**Background**

Inspection teams look into roof spaces, under bridges and round plant where a person can't safely go. They need a small quadcopter that a pilot flies through its own live camera picture (FPV), with three-inch propellers and an 11.1 V supply. It will be knocked about, and repaired by the people who fly it. Yearly volume is 400.

**Goals**

- Record 4K video on board and send a live picture at 5.8 GHz. Control is by 2.4 GHz radio.
- Let the pilot set the camera's tilt before a flight, from level to 30° up.
- Carry a second recording camera of 18 g when wanted.
- Give static thrust of at least three times the flying weight with that second camera.
- Hover for at least 8 minutes with it.
- Warn the pilot of low voltage without stopping the rotors. Loss of the control signal must stop all four.

**Constraints**

- Size with the propellers turning: at most 200 x 200 mm, and 115 mm high with the aerial.
- Mass ready to fly, without the second camera: at most 249 g, which keeps it in the class below 250 g.
- A knock of 20 N on the main camera from straight ahead must not leave its mounting bent.
- A knock of 80 N upward at any one motor's mounting must not leave the frame bent.
- The battery is changed by hand without tools. Propellers and camera are changed with hand tools.
- It flies in dry weather, indoors and out. Sealing isn't needed.

## Design

## What the loads come to

Ready to fly I budget 237 g, so 255 g with the second camera, or 2.5 N. Three times that is 7.5 N, or 1.9 N a rotor. Hover takes 0.63 N a rotor.

Two knocks set the structure: 80 N at a motor and 20 N on the camera. Full thrust is mild beside them.

## Where rotors, pack and camera go

| Choice | Taken | Alternative | Why it loses |
|---|---|---|---|
| Motor diagonal | 140 mm | 176 mm, filling the 200 mm limit | The arm's lever grows from 42 to 60 mm, and 80 N then stresses it to 490 MPa |
| | | 136 mm | The blade tips touch the camera's mounting |
| Pack | Strapped below | On the roof | Takes the second camera's place |
| Camera | Ahead of the plates, on two springy strips | Between the plates | Tilted 30° up, it stands about 25 mm high from back edge to lens, and the gap is 20.5 mm |
| Electronics | Two stacked boards | One board | Puts the gyro on the copper that carries 33 A |

The motors stand 99 mm apart, so the 75 mm discs span 174 mm and leave 24 mm between them. Diagonal pairs turn the same way and neighbours turn oppositely, which cancels their torque.

The craft lands on its pack. All eight screw heads above the pack are therefore countersunk flush and covered by 2 mm of foam and 1 mm of rubber.

## An arm that survives 80 N

Each arm is 6.5 x 3 mm, with a section modulus of 6.5 x 3² / 6 = 9.75 mm³. At the root, 80 N x 42 mm / 9.75 mm³ gives about 345 MPa. Aluminium 7075-T6 yields near 500 MPa; 6061-T6, near 275, would stay bent. At 2.5 mm thick, 7075 would sit right at yield.

Carbon laminate would also hold, springs back after a harder crash, and saves about 16 g over both plates. I take 7075 because the mass limit allows it, the countersinks seat in solid metal rather than cut plies, and the arm draws heat from the motor base. The price is an arm that stays bent after a bad crash.

## Four rotors on 11.1 V

The motor is a bought 1106 outrunner of 4,500 rpm/V, driving the propeller directly.

| Per rotor | Needed | Available |
|---|---|---|
| Thrust | 1.9 N | 2.2 N at 8 A, estimated |
| Torque in hover | 5 mN m | 11 rated, 16 peak |
| Torque constant | | 60 / (2π x 4,500) = 2.1 mN m/A |

Two ball bearings of 1.5 x 4 x 2 mm carry each shaft. A shim and clip under the lower one take the thrust. The 8 A peak is allowed for 10 s.

Four motors at 8 A and 0.5 A for the rest make about 33 A. The 1,000 mAh, 40C pack gives 40 A. The XT60 plug carries 30 A steadily and 60 A in bursts; at rated torque the motors take about 21 A.

In hover the ideal power is 4.8 W a rotor, and I allow 13 W with blade and motor losses. With 5.5 W for the electronics that is 57.5 W. Using 80% of 11.1 Wh gives 9 minutes.

## A camera mounting that gives

Each cheek is one nylon strip, 7 mm wide. It lies flat under a front frame nut, twists a quarter turn, and ends upright against the camera's side. It is 1.8 mm thick at the nut and 1.5 mm at the camera.

Half of 20 N on a 12 mm drop gives 120 N mm. Over 7 x 1.8² / 6 = 3.8 mm³ that is 32 MPa, against about 45 MPa at yield for PA12.

One M2 screw a side is both pivot and clamp. At 100 N clamp, friction of 0.2 and 1.4 mm radius, the pair holds 56 N mm. A 12 g camera needs only 2 N mm at full thrust, even with its centre of mass 5 mm off the pivot.

## Filling 20.5 mm between the plates

From the arms up: nut 1.6, grommet 1.8, drive board 1.6, two grommets 3.6, flight controller 1.6, socket 2.9, air 0.4, video transmitter 5 and foam tape 2. That adds up to 20.5 mm. The modules' two tapes lie 16 mm apart, so a 15 mm strap for the second camera passes between them.

## Making 400 a year

At this volume nothing repays a mould or a press tool.

| Piece | Material | Process | What it asks of the shape |
|---|---|---|---|
| Bottom and top plates | Aluminium 7075-T6 | Routed from sheet, anodised | Flat, with rounded inner corners |
| Four spacers | Aluminium 6061-T6 | Turned, anodised | Plain 5 mm tube |
| Cheeks, skirts, tail bracket, aerial bush | PA12 | Printed from powder | Walls mostly about 1 mm or more, play at each fit |
| Drive board, flight controller | FR4, six layers | Etched, reflowed | 32 mm square body, 25.5 mm hole pattern |
| Battery pad, grip sheet | Foam, rubber | Laser-cut | Flat outline |
| Motors, propellers, camera, radio units, pack, screws | Various | Bought | Standard mounting faces |

The skirts are nylon because the receiver's aerial lies behind the left one.

## Wires kept out of the blades

Three leads a motor run plaited along the arm, tied at its root, and pass under an arch in the skirt to the drive board. A printed tail bracket holds the power plug and the capacitor, so neither hangs on its solder joints. The plug points rearward and 15° down, which keeps the pack's leads short. The camera's lead hangs in a bow with slack for tilting. The transmitter's and receiver's leads have slack to lift the roof.

There is no main fuse and no low-voltage cut-off. The flight controller warns in the picture at 10.5 V and eases the throttle below 9.6 V.

## Building and repairing it

1. Put the frame bolts and stack screws up through the bottom plate and lock each with a nut. The pad will hide their heads.
2. Screw on the motors, then stick on pad and grip sheet.
3. Lower in the drive board with its tail bracket, solder the motor leads from above, and tie them.
4. Add flight controller, lock nuts, plugs, spacers and skirts.
5. Fit the roof with its modules and aerial, then the camera on its cheeks, and tighten the four upper nuts.
6. Fit the propellers, then strap on the pack.

Four nuts open the craft from above. A propeller takes two screws. A new drive board comes with its tail bracket, rear spacers, power plug and capacitor, which are glued and soldered together, and its twelve motor leads must be resoldered.

## Check against the brief

| Target | Verdict |
|---|---|
| 200 x 200 x 115 mm | Met: 174 x 174 x 101 mm |
| 249 g without second camera | To be tested: 237 g budgeted; weigh the first craft |
| 18 g second camera | Met: strap slots in the roof; the strap itself isn't supplied |
| Thrust three times weight | To be tested: 8.8 / 2.5 = 3.5 estimated |
| 8 minutes' hover | To be tested: 9 estimated |
| 4K video, 5.8 and 2.4 GHz | Met by the bought units; range to be tested |
| Tilt, level to 30° | Met: level to 35°, set by hand with the two pivot screws slackened |
| 20 N on the camera | To be tested: 32 MPa calculated |
| 80 N at a motor | Met: 345 MPa against about 500 |
| Low-voltage warning, stop on lost signal | To be tested |
| Pack by hand; propellers and camera with hand tools | Met: a strap and a plug for the pack, two screws a propeller, two screws and a plug for the camera |
| 400 a year | Met: no piece that we make needs a mould or press tool |

Trade-offs I accept, and points still open:

- With the second camera it weighs about 255 g and leaves the class below 250 g. Carbon plates would bring that to about 239 g.
- The cheeks clear the blade tips by only 1.4 mm. A blow from above yields them at about 17 N. A sideways blow isn't worked out; its stress, and whether it pushes a cheek into the blades, must be known before release.
- The drive board has no heat sink. At the motors' rating it loses about 6 W and would overheat in still air, so long full-throttle runs on the bench are out. Board and motor temperatures must be measured in flight. Someone will still run it too long, so a thermistor sits in the middle of the board's top. One motor channel's controller reads it and reports back along its throttle wire, and the flight controller eases the throttle from 90 °C. Before release it must be shown to do so in time, without stopping the rotors.
- An arm of 42 N/mm (3EI/L³) with 12 g at its end should ring near 300 Hz, which is also about the speed at which the rotors hover. The gyro sits on silicone grommets, but these don't take the arm off resonance. So this stays open: the arm needs a stiffer section that rings well above the hover speed, and then vibration must be measured.
- The receiver's aerial lies under a metal roof, which may cost range. If the range test falls short, the aerial must move out from under it, still clear of the blades.

design.py (build123d, millimetres) builds the pieces and their assembly, and ends with product, the parts list, where each made piece names the folder of its shop programs. Its other words: bodies: what moves as one, the first standing still; joins: how the copies of a body hold; joints: a tree, each at 0 in the pose drawn; holds_by: the pair that keeps a setting, or hand, or load; cables: drawn only; order: each copy with the way it comes from, and how far; show: about six seconds of the product at work; in_place: wound, tied or threaded where it sits; yearly: how many are made in a year; spec: the ratings, loads, sizes and flows of such a product; drives: what moves each axis; tools: tool points with their payload; balances: it walks, flies, swims or balances. Part 1 of 2:

FILE: design.py
"""CS-Pride three-inch FPV quadcopter. The nose points to -y, the craft's left is +x, and it stands on its battery."""

from math import cos, radians, sin, sqrt, tan

from build123d import *


# Battery
VOLTS = 11.1  # three cells
PACK_W, PACK_L, PACK_H, PACK_R = 32, 73, 17, 2
PACK_Y = -4.5
WRAP_W, WRAP_FRONT, WRAP_REAR = 35, 8, 26  # the padded wraps over the pack's ends
STRAP_W, STRAP_T = 10, 1
PAD_L, PAD_T, GRIP_T = 52, 2, 1  # foam over all the screw heads above the pack, and rubber under it

# Frame
DIAGONAL = 140
ARM_W, PLATE_T, TOP_T, GAP = 6.5, 3, 1.5, 20.5
BODY_X = 18.7  # half the width of both plates
POST_X, POST_Y, BOLT_HOLE = 14.5, 22, 2.7
BOLT_D, BOLT_L, NUT_AF, NUT_H, WASHER_D, WASHER_T = 2.5, 30, 5, 2, 6, 0.5
SUNK_HEADS = {2: (4.5, 1.25, 1.3), BOLT_D: (5.6, 1.55, 1.5)}  # ISO 10642 by thread: diameter, height, key; flush with the plate above the pack
SPACER_D = 5
EAR_Y, EAR_HALF, EAR_HOLE_Y = 30, 2.9, 27
NOTCH_Y = 20.5  # front and rear edge of the bottom plate, between its ears
M2_HOLE, SHAFT_RELIEF = 2.2, 4.2
STRAP_X, STRAP_SLOT_W, STRAP_SLOT_L = 13.5, 2.6, 13
WINDOW = 11  # lightening window under the boards
SLOT_X, SLOT_W, SLOT_L, SLOT_HOOK = 15.6, 2.7, 17.2, 2
TIE_HOLE_X, TIE_HOLE_Y, TIE_HOLE_W, TIE_HOLE_L = 10.2, 20.3, 2.7, 4
AERIAL_Y, AERIAL_HOLE = 21.7, 4.6
EDGE_BREAK = 0.3
# Half a motor pad from the arm to the tip: along the arm from the motor's axis, across it, corner radius
PAD_CORNERS = [(-15, ARM_W / 2, 25), (-3.2, 7.6, 2), (-1.7, 11.3, 1.5), (1.4, 11.3, 1.5), (3, 7.7, 1.5), (8, 8, 2), (7.7, 3, 1.5), (11.3, 1.6, 1.5)]
# Half the top plate from the nose to the tail: x, y, corner radius
TOP_CORNERS = [(0, -17.1, 14), (13, -25.8, 3), (17.8, -25.8, 3.2), (BODY_X + 0.2, 0, 400), (18, POST_Y, 20), (16.9, EAR_Y, 2.6), (11.8, EAR_Y, 2.6), (11.3, 24.6, 1.5), (5, 23.6, 6), (0, 25.9, 5)]

PACK_TOP = STRAP_T + PACK_H
PLATE_Z = PACK_TOP + GRIP_T + PAD_T
DECK = PLATE_Z + PLATE_T  # top of the arms
TOP_Z = DECK + GAP
ROOF = TOP_Z + TOP_T
SPACER_L = GAP - NUT_H
REACH = DIAGONAL / 2
MOTOR_XY = REACH / sqrt(2)

# Motor, an 1106 outrunner; heights from its mounting face
BELL_D, BELL_Z, RIM_Z, SEAT_D, SEAT_Z = 14, 3, 11, 7.8, 13.5
RING_T, CAP_T, SPOKES, SPOKE_W = 0.5, 0.8, 5, 1.5
MOTOR_PCD, BASE_T = 9, 2.4
TUBE_D, STATOR_D, STATOR_Z, STACK_H, TEETH = 5, 11, 3.5, 6, 9
AIR_GAP, POLES = 0.2, 12
SHAFT_D, BEARING_D, BEARING_W, BEARING_Z = 1.5, 4, 2, (0.9, 7.7)
SHIM_T, CLIP_T, GROOVE_D = 0.2, 0.3, 1.2
SLEEVE_END = 13  # the leads' heat-shrink, from the motor's axis

# Propeller, a stock three-inch one with a T-mount hub
PROP_R, BLADES, HUB_H, HUB_R, HUB_CORNER, HUB_LEAD, HUB_EDGE = 37.5, 3, 5.5, 4.6, 5.7, 25, 0.5
PROP_SCREWS, PROP_GRIP, PROP_LEAD_IN = 5, 0.01, 0.3  # the bore is this much tighter than the shaft, which centres it
CORE_AT, CORE_D, CORE_DEEP, CORE_TAPER = 2.7, 2, 4, 0.15  # pockets under the hub
CAMBER, BLADE_EDGE = 0.05, 0.15
# Blade sections: radius, leading edge (y, z), trailing edge (y, z), thickness; the first ones blend into the hub
BLADE = [(3.6, 2.7, 4.6, -2.8, 1.7, 2.4), (6, 3.5, 4.9, -3.7, 1.4, 1.4), (10, 4.2, 5.1, -4.7, 1.1, 1), (17, 4.4, 5.1, -4.4, 1.7, 0.8), (24, 4.1, 4.6, -3.6, 2.3, 0.65),
         (30, 3.4, 4.1, -3, 2.6, 0.55), (34, 2.7, 3.6, -2.7, 2.6, 0.45), (36.4, 1.7, 3.2, -2.6, 2.6, 0.4), (PROP_R - 0.1, 0.3, 2.9, -2.3, 2.6, 0.3)]
# Rotors: side (x), end (y), sense seen from above (1 anticlockwise), direction of the blade that lies in line with the screws
ROTORS = {"front left": (1, -1, -1, 205), "front right": (-1, -1, 1, 260), "rear right": (-1, 1, -1, 330), "rear left": (1, 1, 1, 231)}

# Camera; its own z runs along the lens from the pivot
CAMERA_Y, CAMERA_Z, TILT, TILT_MAX = -44.5, DECK + 11, 20, 35
CAMERA_W, SHELL_BACK, SHELL_FRONT, CAMERA_BACK = 19, -4, 3.5, -7.5
LENS_D, LENS_THREAD, LENS_BACK, LENS_Z, LENS_FRONT, GLASS_D = 14, 12, -1.5, 9, 14.3, 10
LOCK_D, LOCK_H, LOCK_RIBS = 15.6, 3.3, 20
INSERT_D, INSERT_L, INSERT_GRIP = 3.2, 3, 0.05  # knurled brass nuts pressed into the camera's sides
MENU_SOCKET_X = 5
CHEEK_W, CHEEK_TAIL, CHEEK_CORNER = 7, 3.8, 1.2
CHEEK_T, TAB_T = 1.5, 1.8
CHEEK_X, TAB_Z = (CAMERA_W + CHEEK_T) / 2, ROOF + TAB_T / 2
# Middle line of a cheek from its tab to its eye: x, y, z, heading in plan, slope, twist, thickness
CHEEK = [(POST_X, -POST_Y - WASHER_D / 2, TAB_Z, 0, 0, 0, TAB_T), (13.8, -27.3, TAB_Z + 0.1, 15, 3, 6, TAB_T), (12, -29.8, ROOF + 0.15, 25, 20, 30, TAB_T), (10.9, -33, ROOF - 2.1, 12, 36, 68, TAB_T),
         (CHEEK_X + 0.3, -36.6, ROOF - 4.5, 3, 39, 87, 1.7)]
CHEEK_SLOPE, CHEEK_STRAIGHT = 39.5, 5.8  # the flat end at the camera
CHEEK_HOLE, CHEEK_HOLE_AT = 1, (-1, 0.6)  # a small hole in the twist: across and along the strip from its fourth section

# Skirts and aerial
SKIRT_T, SKIRT_BORE, SKIRT_POST, SKIRT_BULGE, SKIRT_DIP, SKIRT_RETURN = 1.4, 5.3, 7.2, 0.7, 1.2, 10.2
SKIRT_ARCH = [(-20, -1), (-17.5, 4.2), (-12.5, 6.2), (0, 5.4), (12, 4.9), (19, 3)]  # the lower edge: y, and height over the frame nuts
USB_WINDOW, LINTEL = (12, 9), (3.5, 2.5)  # in the right skirt, for a micro USB plug's 10.6 x 8.5 grip, with a rib inside above it
COAX_D, SHRINK_D, BALUN_D = 1.4, 2.8, 4.6
AERIAL_RISE, AERIAL_BEND, AERIAL_LEAN, AERIAL_COAX = 10.5, 13, 35, 13.5
AERIAL_NECK, AERIAL_BALUN, AERIAL_TIP, AERIAL_TOP_LEAN = 3, 9, 13.7, 21
BUSH_FLANGE, BUSH_FLANGE_T, BUSH_H, BUSH_PLAY = 7, 1, 1.3, 0.2
SLEEVE_BELOW = 0.7  # how far the aerial's sleeve reaches under the top plate

# Board stack
STACK, BOARD, BOARD_T, BOARD_R, BOARD_HOLE = 25.5, 32, 1.6, 3, 3
TONGUE_W, TONGUE_Y = 20, 20.7  # the drive board's tongues, for the harness in front and the pack's leads behind
GROMMET_D, GROMMET_H, M2_NUT_AF, M2_NUT_H, LOCK_NUT_H, STACK_SCREW_L = 4.4, 1.8, 4, 1.6, 2.2, 18
DRIVE_Z = DECK + M2_NUT_H + GROMMET_H
CONTROL_Z = DRIVE_Z + BOARD_T + 2 * GROMMET_H
PHASE_X, PHASE_Y, PHASE_HOLE = 14.4, (2, 5.3, 8.6), 1
POWER_X, POWER_Y, POWER_HOLE = {1: 0.6, -1: -6.6}, 17.8, 2  # by pole
CAP_D, CAP_L, CAP_PITCH, CAP_LEAD, CAP_SLEEVE, CAP_HOLE = 6.3, 11, 2.5, 0.5, 1, 0.8
CAP_X, CAP_Y, CAP_Z = 7.2, 22, DRIVE_Z - 1  # where the can begins
SPARE_X, SPARE_Y, SPARE_HOLE = -14.6, (-8.8, -7, -5.2, -3.4), 0.7
THERMISTOR = (2, 1.25, 0.8)  # an 0805 chip in the middle of the drive board's top
SOCKET_D, SOCKET_H, PLUG_OUT, SOCKET_BACK = 4.25, 2.9, 2, 0.7  # JST SH; a mouth lies this far behind its board's edge
HARNESS_WAYS, CAMERA_SOCKET_X, MODULE_SOCKET_X = 7, -3, 5.4
PLUG_GRIP = 0.04  # a plug is this much wider than its socket
USB_W, USB_D, USB_H, USB_OUT, USB_Y = 7.5, 5, 2.6, 0.6, 4.5
TAPE, TAPE_T, TAPE_Y = 10, 2, 13  # a strap 15 wide and 1.5 thick passes between the tapes, over the modules
VTX_W, VTX_L, VTX_H, VTX_Y = 19, 30, 5, -12
RX_W, RX_L, RX_H = 10, 11, 3.5

# Power plug and its bracket
XT60_W, XT60_H, XT60_KEY, XT60_PITCH, XT60_PIN = 15.7, 8.2, 2.6, 7.2, 3.5
XT60_MALE, XT60_FEMALE, XT60_NOSE, XT60_WALL = 16, 8, 7.8, 0.8
CUP_D, CUP_L = 4.8, 4.5  # the solder cups in their heat-shrink
XT60_X, XT60_Y, XT60_Z, XT60_SLOPE, XT60_YAW = -5, 30.5, 29.1, 15, 15  # it points down and toward the pack's leads
BRACKET_H, BRACKET_WALL, BRACKET_Y, BRACKET_PLAY = 3, 1.2, 33, 0.2
HOLDER_L, RING_L = 10, 7.5  # round the plug and round the capacitor

# Leads
MOTOR_WIRE, POWER_WIRE, SIGNAL_WIRE, CAMERA_WIRE, BALANCE_WIRE = 1.4, 3, 0.7, 0.9, 1
PLAIT_W, PLAIT_H, PLAIT_TURNS, PLAIT_END = 1.5, 0.7, 2, 30  # how far a strand swings sideways and up
BOWS = [((19.9, 14.2, 3.1), (17, 10.4, 5.4)), ((19.3, 15.1, 5), (18.3, 9.1, 6)), ((17.3, 15.3, 2.1), (18.3, 6.4, 5.2))]  # each strand from the plait to its pad: x, y, height over the arms
TIE_AT, TIE_W, TIE_T = 32.3, 2.5, 0.9
LEAD_BEND, SERVICE_Y = 3 * POWER_WIRE, 27.5  # the modules' leads turn back here
SLACK_Y, SLACK_Z, SLACK_R = -29, DECK + 8, 3  # front, bottom and radius of the bow in the camera's lead
BALANCE_L, BALANCE_H, BALANCE_T, BALANCE_PITCH, BALANCE_Y, BALANCE_Z = 12.3, 7, 4, 2.5, 22, 12.5
PACK_REAR = PACK_Y + PACK_L / 2
BUNDLE_Z = PLAIT_H + MOTOR_WIRE / 2 + 0.05  # middle of the plaited leads above the arm

ON_FLOOR = (Align.CENTER, Align.CENTER, Align.MIN)
HANGING = (Align.CENTER, Align.CENTER, Align.MAX)
SIDES = [(1, -1), (-1, -1), (-1, 1), (1, 1)]


def rounded_outline(corners):
    """A face of lines and arcs through corners (x, y, radius)."""
    arcs = []
    for before, (x, y, r), after in zip(corners[-1:] + corners, corners, corners[1:] + corners[:1]):
        p = Vector(x, y)
        a, b = (Vector(*before[:2]) - p).normalized(), (Vector(*after[:2]) - p).normalized()
        half = radians(a.get_angle(b)) / 2
        arcs.append(Edge.make_three_point_arc(p + a * r / tan(half), p + (a + b).normalized() * (r / sin(half) - r), p + b * r / tan(half)))
    face = Face(Wire([e for a, b in zip(arcs, arcs[1:] + arcs[:1]) for e in (a, Edge.make_line(a @ 1, b @ 0))]))
    return face if face.normal_at().Z > 0 else -face


def on_arm(along, across, side=1, end=1):
    """x and y of a point on an arm; across counts toward the craft's side."""
    return side * (along + across) / sqrt(2), end * (along - across) / sqrt(2)


def turned(points):
    """The solid that a profile of (radius, z) sweeps about z."""
    with BuildPart() as part:
        with BuildSketch(Plane.XZ):
            Polygon(*points, align=None)
        revolve(axis=Axis.Z)
    return part.part


# Frame

def bottom_outline():
    root, ear = ARM_W / sqrt(2), POST_X + EAR_HALF
    pad = [(u, v, r) for u, v, r in PAD_CORNERS] + [(u, -v, r) for u, v, r in PAD_CORNERS[::-1]]
    quarter = [(BODY_X, BODY_X - root, 3), *[(*on_arm(REACH + u, v), r) for u, v, r in pad], (ear, ear + root, 1.3),
               (ear, EAR_Y, 2.8), (POST_X - EAR_HALF, EAR_Y, 2.8), (POST_X - EAR_HALF - 1, NOTCH_Y, 5)]
    rear = quarter + [(-x, y, r) for x, y, r in quarter[::-1]]
    return rounded_outline(rear + [(-x, -y, r) for x, y, r in rear])


def stack_holes():
    return [(sx * STACK / 2, sy * STACK / 2) for sx, sy in SIDES]


def post_holes():
    return [(sx * POST_X, sy * POST_Y) for sx, sy in SIDES]


def bottom_holes():
    """Places of the bottom plate's holes by diameter."""
    motor = [(sx * MOTOR_XY + dx * MOTOR_PCD / 2, sy * MOTOR_XY + dy * MOTOR_PCD / 2) for sx, sy in SIDES for dx, dy in ((1, 0), (0, 1), (-1, 0), (0, -1))]
    four = lambda x, y: [(sx * x, sy * y) for sx, sy in SIDES]
    return {M2_HOLE: motor + stack_holes() + four(POST_X, EAR_HOLE_Y), BOLT_HOLE: post_holes(), SHAFT_RELIEF: four(MOTOR_XY, MOTOR_XY)}


def countersinks():
    """Hole, countersink and places, on the bottom plate's underside."""
    return [(M2_HOLE, SUNK_HEADS[2][0], stack_holes()), (BOLT_HOLE, SUNK_HEADS[BOLT_D][0], post_holes())]


def bottom_openings():
    with BuildSketch() as openings:
        with GridLocations(2 * STRAP_X, 0, 2, 1):
            SlotOverall(STRAP_SLOT_L, STRAP_SLOT_W, rotation=90)
        RectangleRounded(WINDOW, WINDOW, 2.5, rotation=45)
    return openings.sketch


def make_bottom_plate():
    outline, openings = bottom_outline(), bottom_openings()
    with BuildPart() as plate:
        extrude(outline, amount=PLATE_T)
        chamfer(plate.faces().sort_by(Axis.Z)[-1].edges(), EDGE_BREAK)
        extrude(openings, amount=PLATE_T, mode=Mode.SUBTRACT)
        for d, places in bottom_holes().items():
            with Locations(*places):
                Hole(d / 2)
        for d, head, places in countersinks():
            with Locations(*[Plane((x, y, 0), z_dir=(0, 0, -1)) for x, y in places]):
                CounterSinkHole(d / 2, head / 2, PLATE_T, 90)
    return plate.part


def top_outline():
    return rounded_outline(TOP_CORNERS + [(-x, y, r) for x, y, r in TOP_CORNERS[-2:0:-1]])


def top_holes():
    return {BOLT_HOLE: post_holes(), AERIAL_HOLE: [(0, AERIAL_Y)]}


def top_openings():
    with BuildSketch() as openings:
        with Locations((SLOT_X, 0)):
            SlotOverall(SLOT_L, SLOT_W, rotation=90)
        with Locations(*[(SLOT_X - SLOT_HOOK / 2, end * (SLOT_L - SLOT_W) / 2) for end in (1, -1)]):
            SlotCenterToCenter(SLOT_HOOK, SLOT_W)  # the strap slot's ends hook inward
        with Locations((TIE_HOLE_X, TIE_HOLE_Y)):
            SlotOverall(TIE_HOLE_L, TIE_HOLE_W, rotation=90)
        mirror(about=Plane.YZ)
    return openings.sketch


def make_top_plate():
    outline, openings = top_outline(), top_openings()
    with BuildPart() as plate:
        extrude(outline, amount=TOP_T)
        chamfer(plate.faces().sort_by(Axis.Z)[-1].edges(), EDGE_BREAK)
        extrude(openings, amount=TOP_T, mode=Mode.SUBTRACT)
        for d, places in top_holes().items():
            with Locations(*places):
                Hole(d / 2)
    return plate.part


def make_spacer():
    with BuildPart() as spacer:
        Cylinder(SPACER_D / 2, SPACER_L, align=ON_FLOOR)
        chamfer(spacer.edges().filter_by(GeomType.CIRCLE), EDGE_BREAK)
        Hole(BOLT_HOLE / 2)
    return spacer.part


def cheek_plane(x, y, z, heading, slope, twist):
    """A plane square to the cheek; its x runs across the strip toward the outer edge, which rises as it twists."""
    place = Location((x, y, z)) * Rot(0, 0, -heading) * Rot(slope, 0, 0) * Rot(0, -twist, 0)
    return Plane(place * Plane.XZ.location)


def make_left_cheek():
    """A springy strip: flat under a front nut, a quarter twist, and upright at the camera's side."""
    tab = Plane((POST_X, -POST_Y, TAB_Z), (0, -1, 0), (0, 0, 1))
    eye = Plane((CHEEK_X, CAMERA_Y, CAMERA_Z), (0, cos(radians(CHEEK_SLOPE)), sin(radians(CHEEK_SLOPE))), (1, 0, 0))
    rows = [*CHEEK, (*eye.from_local_coords((CHEEK_STRAIGHT, 0, 0)), 0, CHEEK_SLOPE, 90, CHEEK_T)]
    with BuildPart() as cheek:
        for *place, thick in rows:
            with BuildSketch(cheek_plane(*place)):
                Rectangle(CHEEK_W, thick)
        loft()
        for plane, length, thick, hole in ((tab, -POST_Y - CHEEK[0][1], TAB_T, BOLT_HOLE), (eye, CHEEK_STRAIGHT, CHEEK_T, M2_HOLE)):
            with BuildSketch(plane) as end:
                with Locations((-CHEEK_TAIL, 0)):
                    Rectangle(CHEEK_TAIL + length, CHEEK_W, align=(Align.MIN, Align.CENTER))
                fillet(end.vertices().group_by(Axis.X)[0], CHEEK_CORNER)
                Circle(hole / 2, mode=Mode.SUBTRACT)
            extrude(amount=thick / 2, both=True)
        with Locations(cheek_plane(*CHEEK[3][:-1]).location * Pos(CHEEK_HOLE_AT[0], 0, CHEEK_HOLE_AT[1]) * Rot(90, 0, 0)):
            Cylinder(CHEEK_HOLE / 2, 2 * TAB_T, mode=Mode.SUBTRACT)
    return cheek.part


def make_right_cheek():
    left = make_left_cheek()
    with BuildPart() as cheek:
        add(mirror(left, Plane.YZ, mode=Mode.PRIVATE))
    return cheek.part


def make_left_skirt():
    """A side wall that curls round two posts and stands on the tail bracket behind; z = 0 is the top of the lower frame nuts."""
    r, out = SKIRT_POST / 2, POST_X + SKIRT_POST / 2
    with BuildPart() as skirt:
        with BuildSketch():
            with BuildLine():
                ThreePointArc((out, -POST_Y), (out + SKIRT_BULGE, 0), (out, POST_Y))
                Line((out, POST_Y), (out - SKIRT_T, POST_Y))
                ThreePointArc((out - SKIRT_T, POST_Y), (out + SKIRT_BULGE - SKIRT_T, 0), (out - SKIRT_T, -POST_Y))
                Line((out - SKIRT_T, -POST_Y), (out, -POST_Y))
            make_face()
            with Locations(*[((POST_X + SKIRT_RETURN) / 2, end * (POST_Y + r - SKIRT_T / 2)) for end in (1, -1)]):
                Rectangle(POST_X - SKIRT_RETURN, SKIRT_T)  # returns across nose and tail
            with Locations((POST_X, POST_Y), (POST_X, -POST_Y)):
                Circle(r)
                Circle(SKIRT_BORE / 2, mode=Mode.SUBTRACT)
        extrude(amount=SPACER_L - 0.3)
        with BuildSketch(Plane.YZ):  # an arch for the motor leads, and a shallow dip under the top plate
            with BuildLine():
                Spline(*SKIRT_ARCH)
                Polyline(SKIRT_ARCH[-1], (EAR_Y, BRACKET_H), (EAR_Y, -1), SKIRT_ARCH[0])
            make_face()
            with Locations((POST_Y - r - 0.3, 0)):
                Rectangle(SKIRT_POST + 1, BRACKET_H, align=Align.MIN)
            with Locations((0, SPACER_L + 2 - SKIRT_DIP)):
                SlotOverall(2 * (POST_Y - r) - 0.8, 4)
        extrude(amount=2 * out, mode=Mode.SUBTRACT)
        with BuildSketch(Plane.XZ):  # the returns sweep up from the posts' feet
            Polygon((SKIRT_RETURN - 1, -1), (POST_X - r + 0.6, -1), (SKIRT_RETURN - 1, 9), align=None)
        extrude(amount=2 * POST_Y, both=True, mode=Mode.SUBTRACT)
    return skirt.part


def make_right_skirt():
    left, top = make_left_skirt(), CONTROL_Z + BOARD_T + (USB_H + USB_WINDOW[1]) / 2 - DECK - NUT_H
    with BuildPart() as skirt:
        add(mirror(left, Plane.YZ, mode=Mode.PRIVATE))
        with BuildSketch(Plane.XY.offset(top)):
            with Locations((-POST_X - SKIRT_POST / 2, 0)):
                Rectangle(LINTEL[0], 2 * POST_Y - SKIRT_BORE - 0.4, align=(Align.MIN, Align.CENTER))
        extrude(amount=LINTEL[1])
        with BuildSketch(Plane.YZ):
            with Locations((USB_Y, top)):
                RectangleRounded(USB_WINDOW[0], top, 1.5, align=(Align.CENTER, Align.MAX))  # open to the arch
        extrude(amount=-2 * BODY_X, mode=Mode.SUBTRACT)
    return skirt.part


def make_tail_bracket():
    """Sits on the rear spacers and holds the power plug and the capacitor, so that neither hangs on its leads"""
    foot, r, posts = DECK + NUT_H, SKIRT_POST / 2, [(side * POST_X, POST_Y) for side in (1, -1)]
    can, plug = Plane((CAP_X, CAP_Y + CAP_L, CAP_Z), z_dir=(0, -1, 0)), Plane(XT60)
    holder, seat = xt60_section(-BRACKET_WALL - BRACKET_PLAY / 2), xt60_section(-BRACKET_PLAY / 2)
    with BuildPart() as bracket:
        with BuildSketch(Plane.XY.offset(foot)):
            Polygon(*[(side * x, y) for side in (1, -1) for x, y in ((POST_X, POST_Y - 0.5), (POST_X + r - 0.5, POST_Y + 1.8), (CAP_X + CAP_D / 2, BRACKET_Y))[::side]], align=None)
            with Locations(*posts):
                Circle(r)
                Circle((SPACER_D + BRACKET_PLAY) / 2, mode=Mode.SUBTRACT)
        extrude(amount=BRACKET_H)
        with BuildSketch(can):
            Circle((CAP_D + BRACKET_PLAY) / 2 + BRACKET_WALL)
        extrude(amount=RING_L)
        extrude(plug.offset(-BRACKET_WALL) * holder, amount=HOLDER_L + BRACKET_WALL)
        extrude(plug * seat, amount=XT60_MALE, mode=Mode.SUBTRACT)  # the plug's back stops on the wall that is left
        with BuildSketch(plug):
            SlotCenterToCenter(XT60_PITCH, CUP_D + 2 * BRACKET_PLAY)
        extrude(amount=-3 * CUP_L, mode=Mode.SUBTRACT)
        with BuildSketch(can):
            Circle((CAP_D + BRACKET_PLAY) / 2)
        extrude(amount=CAP_L + 1, mode=Mode.SUBTRACT)
        loft([plug.offset(HOLDER_L - 0.6) * seat, plug.offset(HOLDER_L) * xt60_section(-BRACKET_PLAY / 2 - 0.3)], mode=Mode.SUBTRACT)  # lead-in
    return bracket.part


def make_aerial_bush():
    """z = 0 is the top plate's underside."""
    with BuildPart() as bush:
        Cylinder((AERIAL_HOLE - BUSH_PLAY) / 2, BUSH_H, align=ON_FLOOR)
        Cylinder(BUSH_FLANGE / 2, BUSH_FLANGE_T, align=HANGING)
        Hole((SHRINK_D + BUSH_PLAY) / 2)
    return bush.part


def pack_seat(thick):
    """Covers the bottom plate above the pack, out to its ears."""
    with BuildPart() as seat:
        with BuildSketch():
            RectangleRounded(WRAP_W, PAD_L, 2)
            with GridLocations(WRAP_W, 0, 2, 1):
                RectangleRounded(WRAP_W - 2 * STRAP_X + 5, STRAP_SLOT_L, 2, mode=Mode.SUBTRACT)  # the strap passes here
            with GridLocations(0, PAD_L, 1, 2):
                RectangleRounded(2 * (POST_X - EAR_HALF - 1), PAD_L - 2 * NOTCH_Y, 5, mode=Mode.SUBTRACT)
        extrude(amount=thick)
    return seat.part


def make_battery_pad():
    return pack_seat(PAD_T)


def make_grip_sheet():
    return pack_seat(GRIP_T)


# Propellers

def camber_line(row, hand, offset=0):
    """Points of a blade section from trailing to leading edge: its middle line, or its upper (offset 1) or lower (-1) skin."""
    r, lead_y, lead_z, trail_y, trail_z, thick = row
    chord = lead_y - trail_y
    shape = [(0, 0), (0.15, 0.7), (0.4, 0.97), (0.65, 1), (0.88, 0.75), (1, 0)]  # share of the chord, fullness there
    return [Vector(r, hand * (trail_y + f * chord), trail_z + f * (lead_z - trail_z) + 4 * CAMBER * chord * f * (1 - f) + offset * (BLADE_EDGE + full * (thick - BLADE_EDGE)) / 2) for f, full in shape]


def skin(points):
    return Edge.make_spline(points, parameters=[0, 0.15, 0.4, 0.65, 0.88, 1])


def blade(hand):
    sections = []
    for row in BLADE:
        upper, lower = camber_line(row, hand, 1), camber_line(row, hand, -1)
        sections.append(Wire([skin(upper), Edge.make_line(upper[-1], lower[-1]), skin(lower), Edge.make_line(lower[0], upper[0])]))
    return Solid.make_loft(sections)


def propeller(hand):
    """z = 0 is the face that sits on the motor; hand 1 lifts when it turns anticlockwise, seen from above."""
    one = blade(hand)
    polar = lambda r, a: (r * cos(radians(a)), r * sin(radians(a)))
    with BuildPart() as prop:
        with BuildSketch() as hub:  # three-cornered, a corner at each leading edge
            with BuildLine():
                for k in range(BLADES):
                    a = hand * HUB_LEAD + 120 * k
                    ThreePointArc(polar(HUB_CORNER, a), polar(HUB_R, a + 60), polar(HUB_CORNER, a + 120))
            make_face()
            fillet(hub.vertices(), 2)
        extrude(amount=HUB_H, taper=1)
        fillet(prop.faces().sort_by(Axis.Z)[-1].edges(), HUB_EDGE)
        with PolarLocations(0, BLADES):
            add(one)
        with Locations(UPSIDE_DOWN):
            CounterSinkHole((SHAFT_D - PROP_GRIP) / 2, SHAFT_D / 2 + PROP_LEAD_IN, HUB_H + 1, 90)
        with GridLocations(PROP_SCREWS, 0, 2, 1):
            Hole(M2_HOLE / 2)
        with GridLocations(0, 2 * CORE_AT, 1, 2):
            Cone(CORE_D / 2, CORE_D / 2 - CORE_TAPER, CORE_DEEP, align=ON_FLOOR, mode=Mode.SUBTRACT)
    return prop.part


def make_propeller_ccw():
    return propeller(1)


def make_propeller_cw():
    return propeller(-1)


# Motor: one bought unit, drawn with its inside. z = 0 is its mounting face, the leads leave toward -x.

def make_motor_base():
    with BuildPart() as base:
        with BuildSketch():
            Circle(3.6)
            with PolarLocations(0, 2, 45, 180):
                SlotCenterToCenter(MOTOR_PCD, 3.8)
        extrude(amount=BASE_T)
        Cylinder(TUBE_D / 2, BEARING_Z[1] + BEARING_W, align=ON_FLOOR)
        Hole(BEARING_D / 2 - 0.35)
        Cylinder(BEARING_D / 2, BEARING_Z[0] + BEARING_W, align=ON_FLOOR, mode=Mode.SUBTRACT)
        with Locations((0, 0, BEARING_Z[1])):
            Cylinder(BEARING_D / 2, BEARING_W, align=ON_FLOOR, mode=Mode.SUBTRACT)
        with PolarLocations(MOTOR_PCD / 2, 4, 45):
            Hole(1)
    return base.part


def make_motor_stator():
    with BuildPart() as stator:
        with BuildSketch(Plane.XY.offset(STATOR_Z)):
            Circle(STATOR_D / 2)
            Circle(STATOR_D / 2 - 0.45, mode=Mode.SUBTRACT)
            with PolarLocations(STATOR_D / 2, TEETH, 180 / TEETH):
                Rectangle(2, 0.9, mode=Mode.SUBTRACT)  # slot mouths
            with PolarLocations(4, TEETH):
                Rectangle(2.4, 1)
            Circle(TUBE_D / 2 + 0.6)
            Circle(TUBE_D / 2, mode=Mode.SUBTRACT)
        extrude(amount=STACK_H)
    return stator.part


def make_motor_winding():
    with BuildPart() as coil:
        with BuildSketch(Plane.YZ.offset(3.2)):
            with Locations((0, STATOR_Z + STACK_H / 2)):
                RectangleRounded(2.1, STACK_H + 1.4, 0.8)
                Rectangle(1, STACK_H, mode=Mode.SUBTRACT)
        extrude(amount=1.7)
    with BuildPart() as winding:
        with PolarLocations(0, TEETH):
            add(coil.part)
        with BuildSketch(Plane.XY.offset(BASE_T + 0.2)):  # the links between the coils
            Circle(4.6)
            Circle(3.6, mode=Mode.SUBTRACT)
        extrude(amount=0.5)
    return winding.part


def make_motor_sleeve():
    with BuildPart() as sleeve:
        for x, w, h in ((-4.2, 2.4, 2.5), (-BELL_D / 2 - 0.3, 3.8, 2.7), (-SLEEVE_END, 4.8, 2 * BUNDLE_Z + 0.2)):
            with BuildSketch(Plane.YZ.offset(x)):
                with Locations((0, h / 2 + 0.1)):
                    RectangleRounded(w, h, 0.45 * min(w, h))
        loft(ruled=True)
    return sleeve.part


def make_bearing_outer():
    with BuildPart() as ring:
        Cylinder(BEARING_D / 2, BEARING_W, align=ON_FLOOR)
        Hole(1.3)
    return ring.part


def make_bearing_inner():
    with BuildPart() as ring:
        Cylinder(1.25, BEARING_W, align=ON_FLOOR)
        Hole(SHAFT_D / 2)
    return ring.part


def make_motor_ring():
    with BuildPart() as ring:
        with BuildSketch(Plane.XY.offset(BELL_Z)):
            Circle(BELL_D / 2)
            Circle(BELL_D / 2 - RING_T, mode=Mode.SUBTRACT)
        extrude(amount=RIM_Z - CAP_T - BELL_Z)
    return ring.part


def make_motor_magnet():
    inner = STATOR_D / 2 + AIR_GAP
    with BuildPart() as magnet:
        with BuildSketch(Plane.XZ):
            with Locations((inner, STATOR_Z)):
                Rectangle(BELL_D / 2 - RING_T - inner, STACK_H, align=Align.MIN)
        revolve(axis=Axis.Z, revolution_arc=0.85 * 360 / POLES)
    return magnet.part


def make_motor_cap():
    r, seat, under, race = BELL_D / 2, SEAT_D / 2, RIM_Z - CAP_T, BEARING_Z[1] + BEARING_W
    with BuildSketch() as windows:
        Circle(r - 0.9)
        Circle(seat + 0.2, mode=Mode.SUBTRACT)
        with PolarLocations(r / 2, SPOKES):
            Rectangle(r, SPOKE_W, mode=Mode.SUBTRACT)
        fillet(windows.vertices(), 0.75)
    with BuildPart() as cap:
        add(turned([(SHAFT_D / 2, race), (1.15, race), (1.15, under + 0.3), (seat - 0.2, under + 0.3), (seat, SEAT_Z - 2), (r - 0.9, under + 0.2), (r - 0.9, under - 0.6), (r - RING_T, under - 0.6),
                    (r - RING_T, under), (r, under), (r, RIM_Z - 0.2), (r - 0.2, RIM_Z), (r - 0.8, RIM_Z), (seat, SEAT_Z - 0.8), (seat, SEAT_Z), (SHAFT_D / 2, SEAT_Z)]))
        extrude(windows.sketch, amount=SEAT_Z, mode=Mode.SUBTRACT)
        with GridLocations(PROP_SCREWS, 0, 2, 1):
            Hole(1)
    return cap.part


def make_motor_shaft():
    r, groove, top = SHAFT_D / 2, BEARING_Z[0] - SHIM_T, SEAT_Z + HUB_H - 1
    return turned([(0, 0.05), (r, 0.05), (r, groove - CLIP_T), (GROOVE_D / 2, groove - CLIP_T), (GROOVE_D / 2, groove), (r, groove), (r, top - 0.3), (r - 0.2, top), (0, top)])


def make_motor_shim():
    with BuildPart() as shim:
        with BuildSketch(Plane.XY.offset(BEARING_Z[0] - SHIM_T)):
            Circle(1.2)
            Circle(SHAFT_D / 2, mode=Mode.SUBTRACT)
        extrude(amount=SHIM_T)
    return shim.part


def make_motor_clip():
    with BuildPart() as clip:
        with BuildSketch(Plane.XY.offset(BEARING_Z[0] - SHIM_T - CLIP_T)):
            Circle(1.5)
            Circle(GROOVE_D / 2, mode=Mode.SUBTRACT)
            Rectangle(2, 1, align=(Align.MIN, Align.CENTER), mode=Mode.SUBTRACT)
        extrude(amount=CLIP_T)
    return clip.part


# Camera: one bought unit. The origin is its pivot, z runs out through the lens, y is up.

def make_camera_shell():
    with BuildPart() as shell:
        for z, width, corner in ((SHELL_BACK, CAMERA_W, 1.2), (SHELL_BACK + 1.5, CAMERA_W, 1.2), (SHELL_FRONT - 1.3, 15, 3)):
            with BuildSketch(Plane.XY.offset(z)):
                RectangleRounded(width, width, corner)
        loft(ruled=True)
        Cylinder(LENS_D / 2 + 0.2, SHELL_FRONT, align=ON_FLOOR)
        with BuildSketch(Plane.YZ):  # the flat side bosses of a 19 mm FPV camera, for the pivot screws
            with Locations((0, -0.8)):
                RectangleRounded(10, 6, 2)
        extrude(amount=CAMERA_W / 2, both=True)
        Hole(LENS_THREAD / 2)
        with Locations(*[Plane((side * CAMERA_W / 2, 0, 0), z_dir=(side, 0, 0)) for side in (1, -1)]):
            Hole((INSERT_D - INSERT_GRIP) / 2, INSERT_L)
    return shell.part


def make_camera_insert():
    with BuildPart() as insert:
        Cylinder(INSERT_D / 2, INSERT_L, align=HANGING)
        Hole(1)
    return insert.part


def make_camera_boards():
    with BuildPart() as boards:
        for z in (SHELL_BACK - 1, CAMERA_BACK):
            with BuildSketch(Plane.XY.offset(z)):
                RectangleRounded(CAMERA_W - 0.6, CAMERA_W - 0.6, 1)
            extrude(amount=1)
        with Locations((0, 0, CAMERA_BACK + 1)):
            Box(13, 16, SHELL_BACK - CAMERA_BACK - 2, align=ON_FLOOR)  # recorder and card slot
        with Locations((0, 0, SHELL_BACK)):
            Box(7, 6, 0.8, align=ON_FLOOR)  # image sensor
    return boards.part


def make_camera_lens():
    r, thread = LENS_D / 2, LENS_THREAD / 2
    rings = [p for z in (LENS_Z + 0.5, LENS_Z + 1.2) for p in ((r, z), (r - 0.2, z + 0.2), (r, z + 0.4))]
    return turned([(3, LENS_BACK), (thread, LENS_BACK), (thread, LENS_Z - 0.6), (r, LENS_Z), *rings, (r, LENS_FRONT - 0.4), (r - 0.4, LENS_FRONT), (GLASS_D / 2 + 0.3, LENS_FRONT),
                   (GLASS_D / 2, LENS_FRONT - 0.5), (GLASS_D / 2, LENS_FRONT - 2.5), (3, LENS_FRONT - 2.5)])


def make_camera_glass():
    with BuildPart() as glass:
        with BuildSketch(Plane.XZ):
            with BuildLine():
                Polyline((0, LENS_FRONT + 0.3), (0, LENS_FRONT - 2.5), (GLASS_D / 2, LENS_FRONT - 2.5), (GLASS_D / 2, LENS_FRONT - 1))
                TangentArc((0, LENS_FRONT + 0.3), (GLASS_D / 2, LENS_FRONT - 1), tangent=(1, 0))
            make_face()
        revolve(axis=Axis.Z)
    return glass.part


def make_camera_lock_ring():
    with BuildPart() as ring:
        with BuildSketch(Plane.XY.offset(SHELL_FRONT)):
            Circle(LOCK_D / 2)
            with PolarLocations(LOCK_D / 2 + 0.2, LOCK_RIBS):
                Circle(0.7, mode=Mode.SUBTRACT)
            Circle(LENS_THREAD / 2, mode=Mode.SUBTRACT)
        extrude(amount=LOCK_H)
    return ring.part


# Other bought parts

def button_screw(length):
    """M2 in the form of ISO 7380; the origin is under the head."""
    d, head, high, key = 2, 3.5, 1.2, 1.3
    with BuildPart() as screw:
        with BuildSketch(Plane.XZ):
            with BuildLine():
                Polyline((0.24 * head, high), (0, high), (0, -length), (0.38 * d, -length), (d / 2, 0.12 * d - length), (d / 2, 0), (head / 2, 0), (head / 2, 0.2))
                RadiusArc((head / 2, 0.2), (0.24 * head, high), -0.55 * head)
            make_face()
        revolve(axis=Axis.Z)
        with BuildSketch(Plane.XY.offset(high)):
            RegularPolygon(key / 2, 6, major_radius=False)
        extrude(amount=-0.7 * high, mode=Mode.SUBTRACT)
    return screw.part


def sunk_screw(d, length):
    """ISO 10642; the origin is on the head's face."""
    head, high, key = SUNK_HEADS[d]
    with BuildPart() as screw:
        add(turned([(0, 0), (0, -length), (0.38 * d, -length), (d / 2, 0.12 * d - length), (d / 2, -high), (head / 2, 0)]))
        with BuildSketch():
            RegularPolygon(key / 2, 6, major_radius=False)
        extrude(amount=-0.7 * high, mode=Mode.SUBTRACT)
    return screw.part


def hex_nut(d, flats, high, collar=0):
    corner, cut = flats / sqrt(3), flats / 16
    with BuildPart() as nut:
        with BuildSketch():
            RegularPolygon(flats / 2, 6, major_radius=False)
        extrude(amount=high)
        add(turned([(0, 0), (flats / 2, 0), (corner + 0.01, cut), (corner + 0.01, high - cut), (flats / 2, high), (0, high)]), mode=Mode.INTERSECT)
        if collar:
            add(turned([(0, high), (0.475 * flats, high), (0.4 * flats, high + collar), (0, high + collar)]))
        Hole(d / 2)
    return nut.part


def make_washer():
    with BuildPart() as washer:
        Cylinder(WASHER_D / 2, WASHER_T, align=ON_FLOOR)
        Hole(BOLT_HOLE / 2)
    return washer.part


def make_grommet():
    """z = 0 is the board's underside."""
    r, neck, top = GROMMET_D / 2, BOARD_HOLE / 2, BOARD_T + GROMMET_H
    return turned([(1, -GROMMET_H), (r - 0.4, -GROMMET_H), (r, 0.4 - GROMMET_H), (r, 0), (neck, 0), (neck, BOARD_T), (r, BOARD_T), (r, top - 0.4), (r - 0.4, top), (1, top)])


def make_cable_tie():
    """Drawn tight round an arm and its leads; the arm runs along x with its top at z = 0, the head is at +y."""
    half, wide, high = ARM_W / 2, PLAIT_W + MOTOR_WIRE / 2, 2 * BUNDLE_Z + 0.05
    inside = [(-half, -PLATE_T, 0.05), (half, -PLATE_T, 0.05), (half, 0.3, 0.3), (wide, high, 1), (-wide, high, 1), (-half, 0.3, 0.3)]
    loop = Plane.YZ * rounded_outline(inside)
    strap = Face(loop.outer_wire().offset_2d(TIE_T), [loop.outer_wire()])
    with BuildPart() as tie:
        extrude(strap, amount=TIE_W / 2, both=True)
        with BuildSketch(Plane.XY.offset(-0.7)):  # head
            with Locations((0, half + 2.5)):
                RectangleRounded(4.7, 4.4, 0.6)
        extrude(amount=3.8)
        with Locations((0, half + 2.8, 3.1)):
            Box(TIE_W + 0.6, 2.2, 3, mode=Mode.SUBTRACT)  # the pawl's window
            Box(TIE_W, TIE_T, 1.5, align=HANGING)  # the tail, cut flush
    return tie.part


def make_aerial():
    """Sleeve, coax, balun and radiator; z = 0 is the top plate's upper face."""
    toward = lambda lean: Vector(0, sin(radians(lean)), cos(radians(lean)))
    with BuildPart() as aerial:
        with BuildLine(Plane.YZ) as path:
            foot = Line((0, 0), (0, AERIAL_RISE - 1))
            bend = JernArc(foot @ 1, foot % 1, AERIAL_BEND, -AERIAL_LEAN)
            run = PolarLine(bend @ 1, AERIAL_COAX, direction=bend % 1)
            back = JernArc(run @ 1, run % 1, AERIAL_BEND, AERIAL_LEAN - AERIAL_TOP_LEAN)
        with BuildSketch():
            Circle(COAX_D / 2)
        sweep(path=path.line)
        r, balun, top = SHRINK_D / 2, BALUN_D / 2, AERIAL_NECK + AERIAL_BALUN
        add(turned([(0, -TOP_T - SLEEVE_BELOW), (r, -TOP_T - SLEEVE_BELOW), (r, AERIAL_RISE), (0, AERIAL_RISE)]))
        with Locations(Plane(back @ 1, (1, 0, 0), toward(AERIAL_TOP_LEAN))):
            add(turned([(0, -0.5), (r, -0.5), (r, AERIAL_NECK - 0.8), (balun - 0.2, AERIAL_NECK - 0.1), (balun, AERIAL_NECK + 0.5), (balun, top - 1.4), (r + 0.1, top), (r, top + 1),
                        (r, top + AERIAL_TIP - 0.4), (r - 0.4, top + AERIAL_TIP), (0, top + AERIAL_TIP)]))
    return aerial.part


def shrunk_module(width, length, high, nose):
    """A board in heat-shrink, hanging from z = 0."""
    with BuildPart() as module:
        Box(width, length, high, align=HANGING)
        fillet(module.edges().filter_by(Axis.X), nose)
        fillet(module.faces().filter_by(Axis.X).edges(), 0.8)
    return module.part


def make_tape():
    with BuildPart() as tape:
        Box(TAPE, TAPE, TAPE_T, align=HANGING)
    return tape.part


def sh_socket(ways):
    """JST SH side-entry socket on z = 0, its mouth at y = 0 facing -y."""
    with BuildPart() as socket:
        Box(ways + 2, SOCKET_D, SOCKET_H, align=(Align.CENTER, Align.MIN, Align.MIN))
        with Locations((0, 0, 0.5)):
            Box(ways + 0.8, SOCKET_D - 1.25, SOCKET_H - 0.9, align=(Align.CENTER, Align.MIN, Align.MIN), mode=Mode.SUBTRACT)
            Box(ways + 1.4, SOCKET_D - 1.25, 0.6, align=(Align.CENTER, Align.MIN, Align.MIN), mode=Mode.SUBTRACT)  # keyways
    return socket.part


def sh_plug(ways):
    with BuildPart() as plug:
        with Locations((0, 0, 0.5)):
            Box(ways + 0.8 + PLUG_GRIP, SOCKET_D - 1.25, SOCKET_H - 0.9, align=(Align.CENTER, Align.MIN, Align.MIN))
            Box(ways + 1.4, SOCKET_D - 1.25, 0.6, align=(Align.CENTER, Align.MIN, Align.MIN))  # keys
            Box(ways + 2, PLUG_OUT, SOCKET_H - 0.9, align=(Align.CENTER, Align.MAX, Align.MIN))
    return plug.part


def make_usb_socket():
    """Micro USB type B on z = 0, its mouth at y = 0 facing -y."""
    with BuildPart() as socket:
        Box(USB_W, USB_D, USB_H, align=(Align.CENTER, Align.MIN, Align.MIN))
        chamfer(socket.edges().filter_by(Axis.Y).group_by(Axis.Z)[0], 0.9)
        with BuildSketch(Plane.XZ):
            Polygon((-2.7, 0.35), (2.7, 0.35), (3.45, 1.1), (3.45, 2.2), (-3.45, 2.2), (-3.45, 1.1), align=None)
            with Locations((0, 1.6)):
                Rectangle(5, 0.6, mode=Mode.SUBTRACT)
        extrude(amount=-3.5, mode=Mode.SUBTRACT)
    return socket.part


def make_capacitor():
    """Lies behind the drive board, its sleeved leads bent up into it; the origin is between the holes, on the board's underside."""
    start, low = CAP_Y - POWER_Y, CAP_Z - DRIVE_Z
    with BuildPart() as capacitor:
        with Locations(Plane((0, start, low), z_dir=(0, 1, 0))):
            can = Cylinder(CAP_D / 2, CAP_L, align=ON_FLOOR)
        fillet(can.edges().filter_by(GeomType.CIRCLE), 0.6)
        for side in (1, -1):
            with BuildLine() as lead:
                FilletPolyline((side * CAP_PITCH / 2, 0, BOARD_T + 0.3), (side * CAP_PITCH / 2, 0, low), (side * CAP_PITCH / 2, start + 1, low), radius=0.7)
            with BuildSketch(Plane((side * CAP_PITCH / 2, 0, BOARD_T + 0.3))):
                Circle(CAP_LEAD / 2)
            sweep(path=lead.line)
        with Locations(Plane((0, 1, low), (1, 0, 0), (0, 1, 0))), GridLocations(CAP_PITCH, 0, 2, 1):
            Cylinder(CAP_SLEEVE / 2, start, align=ON_FLOOR)
    return capacitor.part


def make_thermistor():
    """Stands on z = 0."""
    with BuildPart() as chip:
        Box(*THERMISTOR, align=ON_FLOOR)
    return chip.part


def make_battery():
    with BuildPart() as pack:
        with Locations((0, (WRAP_FRONT - PACK_L) / 2, -STRAP_T)):
            Box(WRAP_W, WRAP_FRONT, PACK_H + STRAP_T, align=ON_FLOOR)
        with Locations((0, (PACK_L - WRAP_REAR) / 2, -STRAP_T)):
            Box(WRAP_W, WRAP_REAR, PACK_H + STRAP_T, align=ON_FLOOR)
        fillet(pack.edges(), PACK_R)
        with BuildSketch(Plane.XZ):
            RectangleRounded(PACK_W, PACK_H, PACK_R, align=(Align.CENTER, Align.MIN))
        extrude(amount=PACK_L / 2 - 2 * PACK_R, both=True)
    return pack.part


def make_balance_plug():
    """JST XH, four ways; it lies against x = 0 with its wires leaving at z = 0."""
    with BuildPart() as plug:
        Box(BALANCE_T - 0.6, BALANCE_L, BALANCE_H, align=(Align.MIN, Align.CENTER, Align.MIN))
        with Locations((BALANCE_T - 0.6, 0, 0)), GridLocations(0, BALANCE_PITCH, 1, 5):
            Box(0.6, 0.8, BALANCE_H, align=(Align.MIN, Align.CENTER, Align.MIN))
    return plug.part


def xt60_section(less=0):
    """An XT60's outline, keyed by two bevels at its minus pole."""
    with BuildSketch() as section:
        Rectangle(XT60_W - 2 * less, XT60_H - 2 * less)
        chamfer(section.vertices().group_by(Axis.X)[0], XT60_KEY - 0.6 * less)
    return section.sketch


def make_xt60_male():
    """z = 0 is its back, and its mouth faces +z."""
    body, mouth = xt60_section(), xt60_section(XT60_WALL)
    with BuildPart() as plug:
        extrude(body, amount=XT60_MALE)
        extrude(Pos(0, 0, XT60_MALE) * mouth, amount=-XT60_NOSE, mode=Mode.SUBTRACT)
        with GridLocations(XT60_PITCH, 0, 2, 1):
            Cylinder(XT60_PIN / 2, XT60_MALE - 1, align=ON_FLOOR)
            Cylinder(CUP_D / 2, CUP_L, align=HANGING)
    return plug.part


def make_xt60_female():
    """z = 0 meets the other half's mouth."""
    body, nose = xt60_section(), xt60_section(XT60_WALL)
    with BuildPart() as plug:
        extrude(body, amount=XT60_FEMALE)
        extrude(nose, amount=-XT60_NOSE)
        with GridLocations(XT60_PITCH, 0, 2, 1):
            Cylinder(CUP_D / 2, XT60_FEMALE + CUP_L, align=ON_FLOOR)
            Cylinder((XT60_PIN - PLUG_GRIP) / 2, XT60_NOSE, align=HANGING, mode=Mode.SUBTRACT)
    return plug.part


def make_strap():
    """Over the bottom plate, down through its slots and round the pack."""
    slot, side, under = STRAP_X - STRAP_SLOT_W / 2, PACK_W / 2, STRAP_T
    half = [(side, under, PACK_R), (side, PACK_TOP, PACK_R), (slot, PACK_TOP, STRAP_T + 0.1), (slot, DECK, 0.05)]
    loop = Plane.XZ * rounded_outline(half + [(-x, z, r) for x, z, r in half[::-1]])
    band = Face(loop.outer_wire().offset_2d(STRAP_T), [loop.outer_wire()])
    with BuildPart() as strap:
        extrude(band, amount=STRAP_W / 2, both=True)
    return strap.part


# Circuit boards, bare; z = 0 is the underside

def drive_outline():
    quarter = [(BOARD / 2, BOARD / 2, BOARD_R), (TONGUE_W / 2, BOARD / 2, 1), (TONGUE_W / 2, TONGUE_Y, 1)]
    rear = quarter + [(-x, y, r) for x, y, r in quarter[::-1]]
    return rounded_outline(rear + [(-x, -y, r) for x, y, r in rear])

def control_outline():
    return rounded_outline([(sx * BOARD / 2, sy * BOARD / 2, BOARD_R) for sx, sy in SIDES])


def bare_board(outline, holes):
    with BuildPart() as board:
        extrude(outline, amount=BOARD_T)
        for d, places in holes.items():
            with Locations(*places):
                Hole(d / 2)
    return board.part


def make_drive_board():
    return bare_board(drive_outline(), {BOARD_HOLE: stack_holes(), PHASE_HOLE: [(sx * PHASE_X, sy * y) for sx, sy in SIDES for y in PHASE_Y],
                                        POWER_HOLE: [(x, POWER_Y) for x in POWER_X.values()], CAP_HOLE: [(CAP_X + side * CAP_PITCH / 2, POWER_Y) for side in (1, -1)]})


def make_flight_controller():
    return bare_board(control_outline(), {BOARD_HOLE: stack_holes(), SPARE_HOLE: [(SPARE_X, y) for y in SPARE_Y]})


# Places

def arm_place(side, end):
    """On top of an arm under its motor, x pointing outward."""
    return Location((side * MOTOR_XY, end * MOTOR_XY, DECK), (0, 0, end * (90 - 45 * side)))


UPSIDE_DOWN = Rot(180, 0, 0)
ARMS = [arm_place(side, end) for side, end, _, _ in ROTORS.values()]
BELLS = [Location((side * MOTOR_XY, end * MOTOR_XY, DECK), (0, 0, angle)) for side, end, _, angle in ROTORS.values()]
SENSES = [sense for _, _, sense, _ in ROTORS.values()]
POSTS = [Pos(x, y, 0) for x, y in post_holes()]
STUDS = [Pos(x, y, 0) for x, y in stack_holes()]
CAMERA = Location((0, CAMERA_Y, CAMERA_Z), (90 - TILT, 0, 0))
CAMERA_SOCKET = CAMERA * Location((0, CAMERA_W / 2 - 3.5, CAMERA_BACK), (0, 0, 180)) * Rot(0, 180, 0)
DRIVE_SOCKET = Pos(0, SOCKET_BACK - TONGUE_Y, DRIVE_Z) * Rot(0, 180, 0)
CONTROL_SOCKET = Pos(0, SOCKET_BACK - BOARD / 2, CONTROL_Z) * Rot(0, 180, 0)
VIDEO_SOCKET = Pos(CAMERA_SOCKET_X, SOCKET_BACK - BOARD / 2, CONTROL_Z + BOARD_T)
MODULE_SOCKETS = [Location((side * MODULE_SOCKET_X, BOARD / 2 - SOCKET_BACK, CONTROL_Z + BOARD_T), (0, 0, 180)) for side in (1, -1)]  # transmitter and receiver, at the open tail
XT60 = Location((XT60_X, XT60_Y, XT60_Z), (0, 0, XT60_YAW)) * Rot(-90 - XT60_SLOPE, 0, 0)
MODULE_Z = TOP_Z - TAPE_T

if __name__ == "__main__":
    spacer, washer, grommet, tie, tape, insert = make_spacer(), make_washer(), make_grommet(), make_cable_tie(), make_tape(), make_camera_insert()
    bolt, stack_screw = sunk_screw(BOLT_D, BOLT_L), sunk_screw(2, STACK_SCREW_L)
    nut, stack_nut, lock_nut = hex_nut(BOLT_D, NUT_AF, NUT_H), hex_nut(2, M2_NUT_AF, M2_NUT_H), hex_nut(2, M2_NUT_AF, M2_NUT_H, LOCK_NUT_H - M2_NUT_H)
    camera_screw, motor_screw, prop_screw = (button_screw(length) for length in (4, 5, 8))
    base, stator, winding, sleeve, outer, inner = make_motor_base(), make_motor_stator(), make_motor_winding(), make_motor_sleeve(), make_bearing_outer(), make_bearing_inner()
    ring, magnet, cap, shaft, shim, clip = make_motor_ring(), make_motor_magnet(), make_motor_cap(), make_motor_shaft(), make_motor_shim(), make_motor_clip()
    clockwise, anticlockwise = make_propeller_cw(), make_propeller_ccw()
    harness_socket, harness_plug, socket_4, plug_4, socket_3, plug_3 = (make(ways) for ways in (HARNESS_WAYS, 4, 3) for make in (sh_socket, sh_plug))
    assembly = Compound(children=[
        Pos(0, 0, PLATE_Z) * make_bottom_plate(),  # Bottom plate-1
        Pos(0, 0, TOP_Z) * make_top_plate(),  # Top plate-1
        *[post * Pos(0, 0, PLATE_Z) * UPSIDE_DOWN * bolt for post in POSTS],  # Frame bolt
        *[post * Pos(0, 0, ROOF + TAB_T * (k < 2)) * washer for k, post in enumerate(POSTS)],  # Washer
        *[post * Pos(0, 0, DECK) * Rot(0, 0, 45 * sx * sy) * nut for post, (sx, sy) in zip(POSTS, SIDES)],  # Frame nut
        *[post * Pos(0, 0, ROOF + TAB_T * (k < 2) + WASHER_T) * nut for k, post in enumerate(POSTS)],  # Frame nut
        *[post * Pos(0, 0, DECK + NUT_H) * spacer for post in POSTS],  # Spacer
        Pos(0, 0, DECK + NUT_H) * make_left_skirt(),  # Left skirt-1
        Pos(0, 0, DECK + NUT_H) * make_right_skirt(),  # Right skirt-1
        make_left_cheek(),  # Left cheek-1
        make_right_cheek(),  # Right cheek-1
        make_tail_bracket(),  # Tail bracket-1
        *[arm * base for arm in ARMS],  # Motor base
        *[arm * stator for arm in ARMS],  # Motor stator
        *[arm * winding for arm in ARMS],  # Motor winding
        *[arm * sleeve for arm in ARMS],  # Motor lead sleeve
        *[arm * Pos(0, 0, z) * outer for arm in ARMS for z in BEARING_Z],  # Motor bearing outer ring
        *[bell * Pos(0, 0, z) * inner for bell in BELLS for z in BEARING_Z],  # Motor bearing inner ring
        *[bell * cap for bell in BELLS],  # Motor bell cap
        *[bell * ring for bell in BELLS],  # Motor flux ring
        *[bell * Rot(0, 0, 360 / POLES * k) * magnet for bell in BELLS for k in range(POLES)],  # Motor magnet
        *[bell * shaft for bell in BELLS],  # Motor shaft
        *[bell * shim for bell in BELLS],  # Motor shim
        *[bell * clip for bell in BELLS],  # Motor clip
        *[arm * Rot(0, 0, 45 + 90 * k) * Pos(MOTOR_PCD / 2, 0, -PLATE_T) * UPSIDE_DOWN * motor_screw for arm in ARMS for k in range(4)],  # Motor screw
        *[bell * Pos(0, 0, SEAT_Z) * clockwise for bell, sense in zip(BELLS, SENSES) if sense < 0],  # Propeller CW
        *[bell * Pos(0, 0, SEAT_Z) * anticlockwise for bell, sense in zip(BELLS, SENSES) if sense > 0],  # Propeller CCW
        *[bell * Pos(side * PROP_SCREWS / 2, 0, SEAT_Z + HUB_H) * prop_screw for bell in BELLS for side in (1, -1)],  # Propeller screw
        *[arm * Pos(TIE_AT - REACH, 0, 0) * Rot(0, 0, 180 * (sx == sy)) * tie for arm, (sx, sy) in zip(ARMS, SIDES)],  # Cable tie
        CAMERA * make_camera_shell(),  # Camera shell-1
        *[CAMERA * Rot(0, side * 90, 0) * Pos(0, 0, CAMERA_W / 2) * insert for side in (1, -1)],  # Camera insert
        CAMERA * make_camera_boards(),  # Camera boards-1
        CAMERA * make_camera_lens(),  # Camera lens-1
        CAMERA * make_camera_glass(),  # Camera glass-1
        CAMERA * make_camera_lock_ring(),  # Camera lock ring-1
        CAMERA_SOCKET * socket_3,  # Camera socket-1
        CAMERA_SOCKET * Pos(MENU_SOCKET_X, 0, 0) * sh_socket(2),  # Camera menu socket-1
        *[CAMERA * Rot(0, side * 90, 0) * Pos(0, 0, CAMERA_W / 2 + CHEEK_T) * camera_screw for side in (1, -1)],  # Camera screw
        *[stud * Pos(0, 0, PLATE_Z) * UPSIDE_DOWN * stack_screw for stud in STUDS],  # Stack screw
        *[stud * Pos(0, 0, DECK) * Rot(0, 0, 90) * stack_nut for stud in STUDS],  # Stack nut
        *[stud * Pos(0, 0, z) * grommet for z in (DRIVE_Z, CONTROL_Z) for stud in STUDS],  # Grommet
        *[stud * Pos(0, 0, CONTROL_Z + BOARD_T + GROMMET_H) * lock_nut for stud in STUDS],  # Lock nut
        Pos(0, 0, DRIVE_Z) * make_drive_board(),  # Drive board-1
        Pos(0, 0, CONTROL_Z) * make_flight_controller(),  # Flight controller-1
        Pos(CAP_X, POWER_Y, DRIVE_Z) * make_capacitor(),  # Capacitor-1
        Pos(0, 0, DRIVE_Z + BOARD_T) * make_thermistor(),  # Temperature sensor-1
        *[place * harness_socket for place in (DRIVE_SOCKET, CONTROL_SOCKET)],  # Harness socket
        *[place * harness_plug for place in (DRIVE_SOCKET, CONTROL_SOCKET)],  # Harness plug
        VIDEO_SOCKET * socket_3,  # Video socket-1
        *[place * plug_3 for place in (VIDEO_SOCKET, CAMERA_SOCKET)],  # Video plug
        *[place * socket_4 for place in MODULE_SOCKETS],  # Module socket
        *[place * plug_4 for place in MODULE_SOCKETS],  # Module plug
        Location((-BOARD / 2 - USB_OUT, USB_Y, CONTROL_Z + BOARD_T), (0, 0, -90)) * make_usb_socket(),  # USB socket-1
        *[Pos(x, y, TOP_Z) * tape for x, y in ((0, -TAPE_Y), (-MODULE_SOCKET_X, TAPE_Y))],  # Foam tape
        Pos(0, VTX_Y, MODULE_Z) * shrunk_module(VTX_W, VTX_L, VTX_H, VTX_H / 2 - 0.1),  # Video transmitter-1
        Pos(-MODULE_SOCKET_X, TAPE_Y, MODULE_Z) * shrunk_module(RX_W, RX_L, RX_H, 1),  # Receiver-1
        Pos(0, AERIAL_Y, TOP_Z) * make_aerial_bush(),  # Aerial bush-1
        Pos(0, AERIAL_Y, ROOF) * make_aerial(),  # Aerial-1
        Pos(0, 0, PACK_TOP + GRIP_T) * make_battery_pad(),  # Battery pad-1
        Pos(0, 0, PACK_TOP) * make_grip_sheet(),  # Grip sheet-1
        Pos(0, PACK_Y, STRAP_T) * make_battery(),  # Battery-1
        Pos(WRAP_W / 2, BALANCE_Y, BALANCE_Z) * make_balance_plug(),  # Balance plug-1
        XT60 * Pos(0, 0, XT60_MALE) * make_xt60_female(),  # Battery plug-1
        XT60 * make_xt60_male(),  # Power plug-1
        make_strap(),  # Battery strap-1
    ])


def way(body, *points):
    """A cable's way from (point, direction) pairs."""
    return [[body, [round(v, 2) for v in Vector(p)], [round(v, 3) for v in Vector(d).normalized()]] for p, d in points]


def cable(d, colour, through):
    return {"d": d, "finish": colour + " rubber", "through": through}


def motor_lead(side, end, k):
    """Plaited along the arm, through the tie, and in a slack bow under the skirt's arch onto the top of its pad."""
    start, steps, points = REACH - SLEEVE_END, 9 * PLAIT_TURNS, []
    rate = radians(360 * PLAIT_TURNS) / (start - PLAIT_END)
    for i in range(steps + 1):
        a = radians(120 * (k - 1) + 40 * i)
        points.append((Vector(*on_arm(start - (start - PLAIT_END) * i / steps, PLAIT_W * sin(a), side, end), DECK + BUNDLE_Z + PLAIT_H * sin(2 * a)),
                       (*on_arm(-1, PLAIT_W * rate * cos(a), side, end), 2 * PLAIT_H * rate * cos(2 * a))))
    bow = [points[-1][0], *(Vector(side * x, end * y, DECK + z) for x, y, z in BOWS[k]), Vector(side * PHASE_X, end * PHASE_Y[2 - k], DRIVE_Z + BOARD_T + MOTOR_WIRE / 2)]
    return way("frame", *points, *((here, after - before) for before, here, after in zip(bow, bow[1:], bow[2:])), (bow[-1], (-side, -end * 0.5, 0)))


def along_plug(pole, z, sense):
    """A point in line with one pole of the power plug, and a heading along it; pole 1 is plus."""
    return (XT60 * Pos(pole * XT60_PITCH / 2, 0, z)).position, sense * Plane(XT60).z_dir
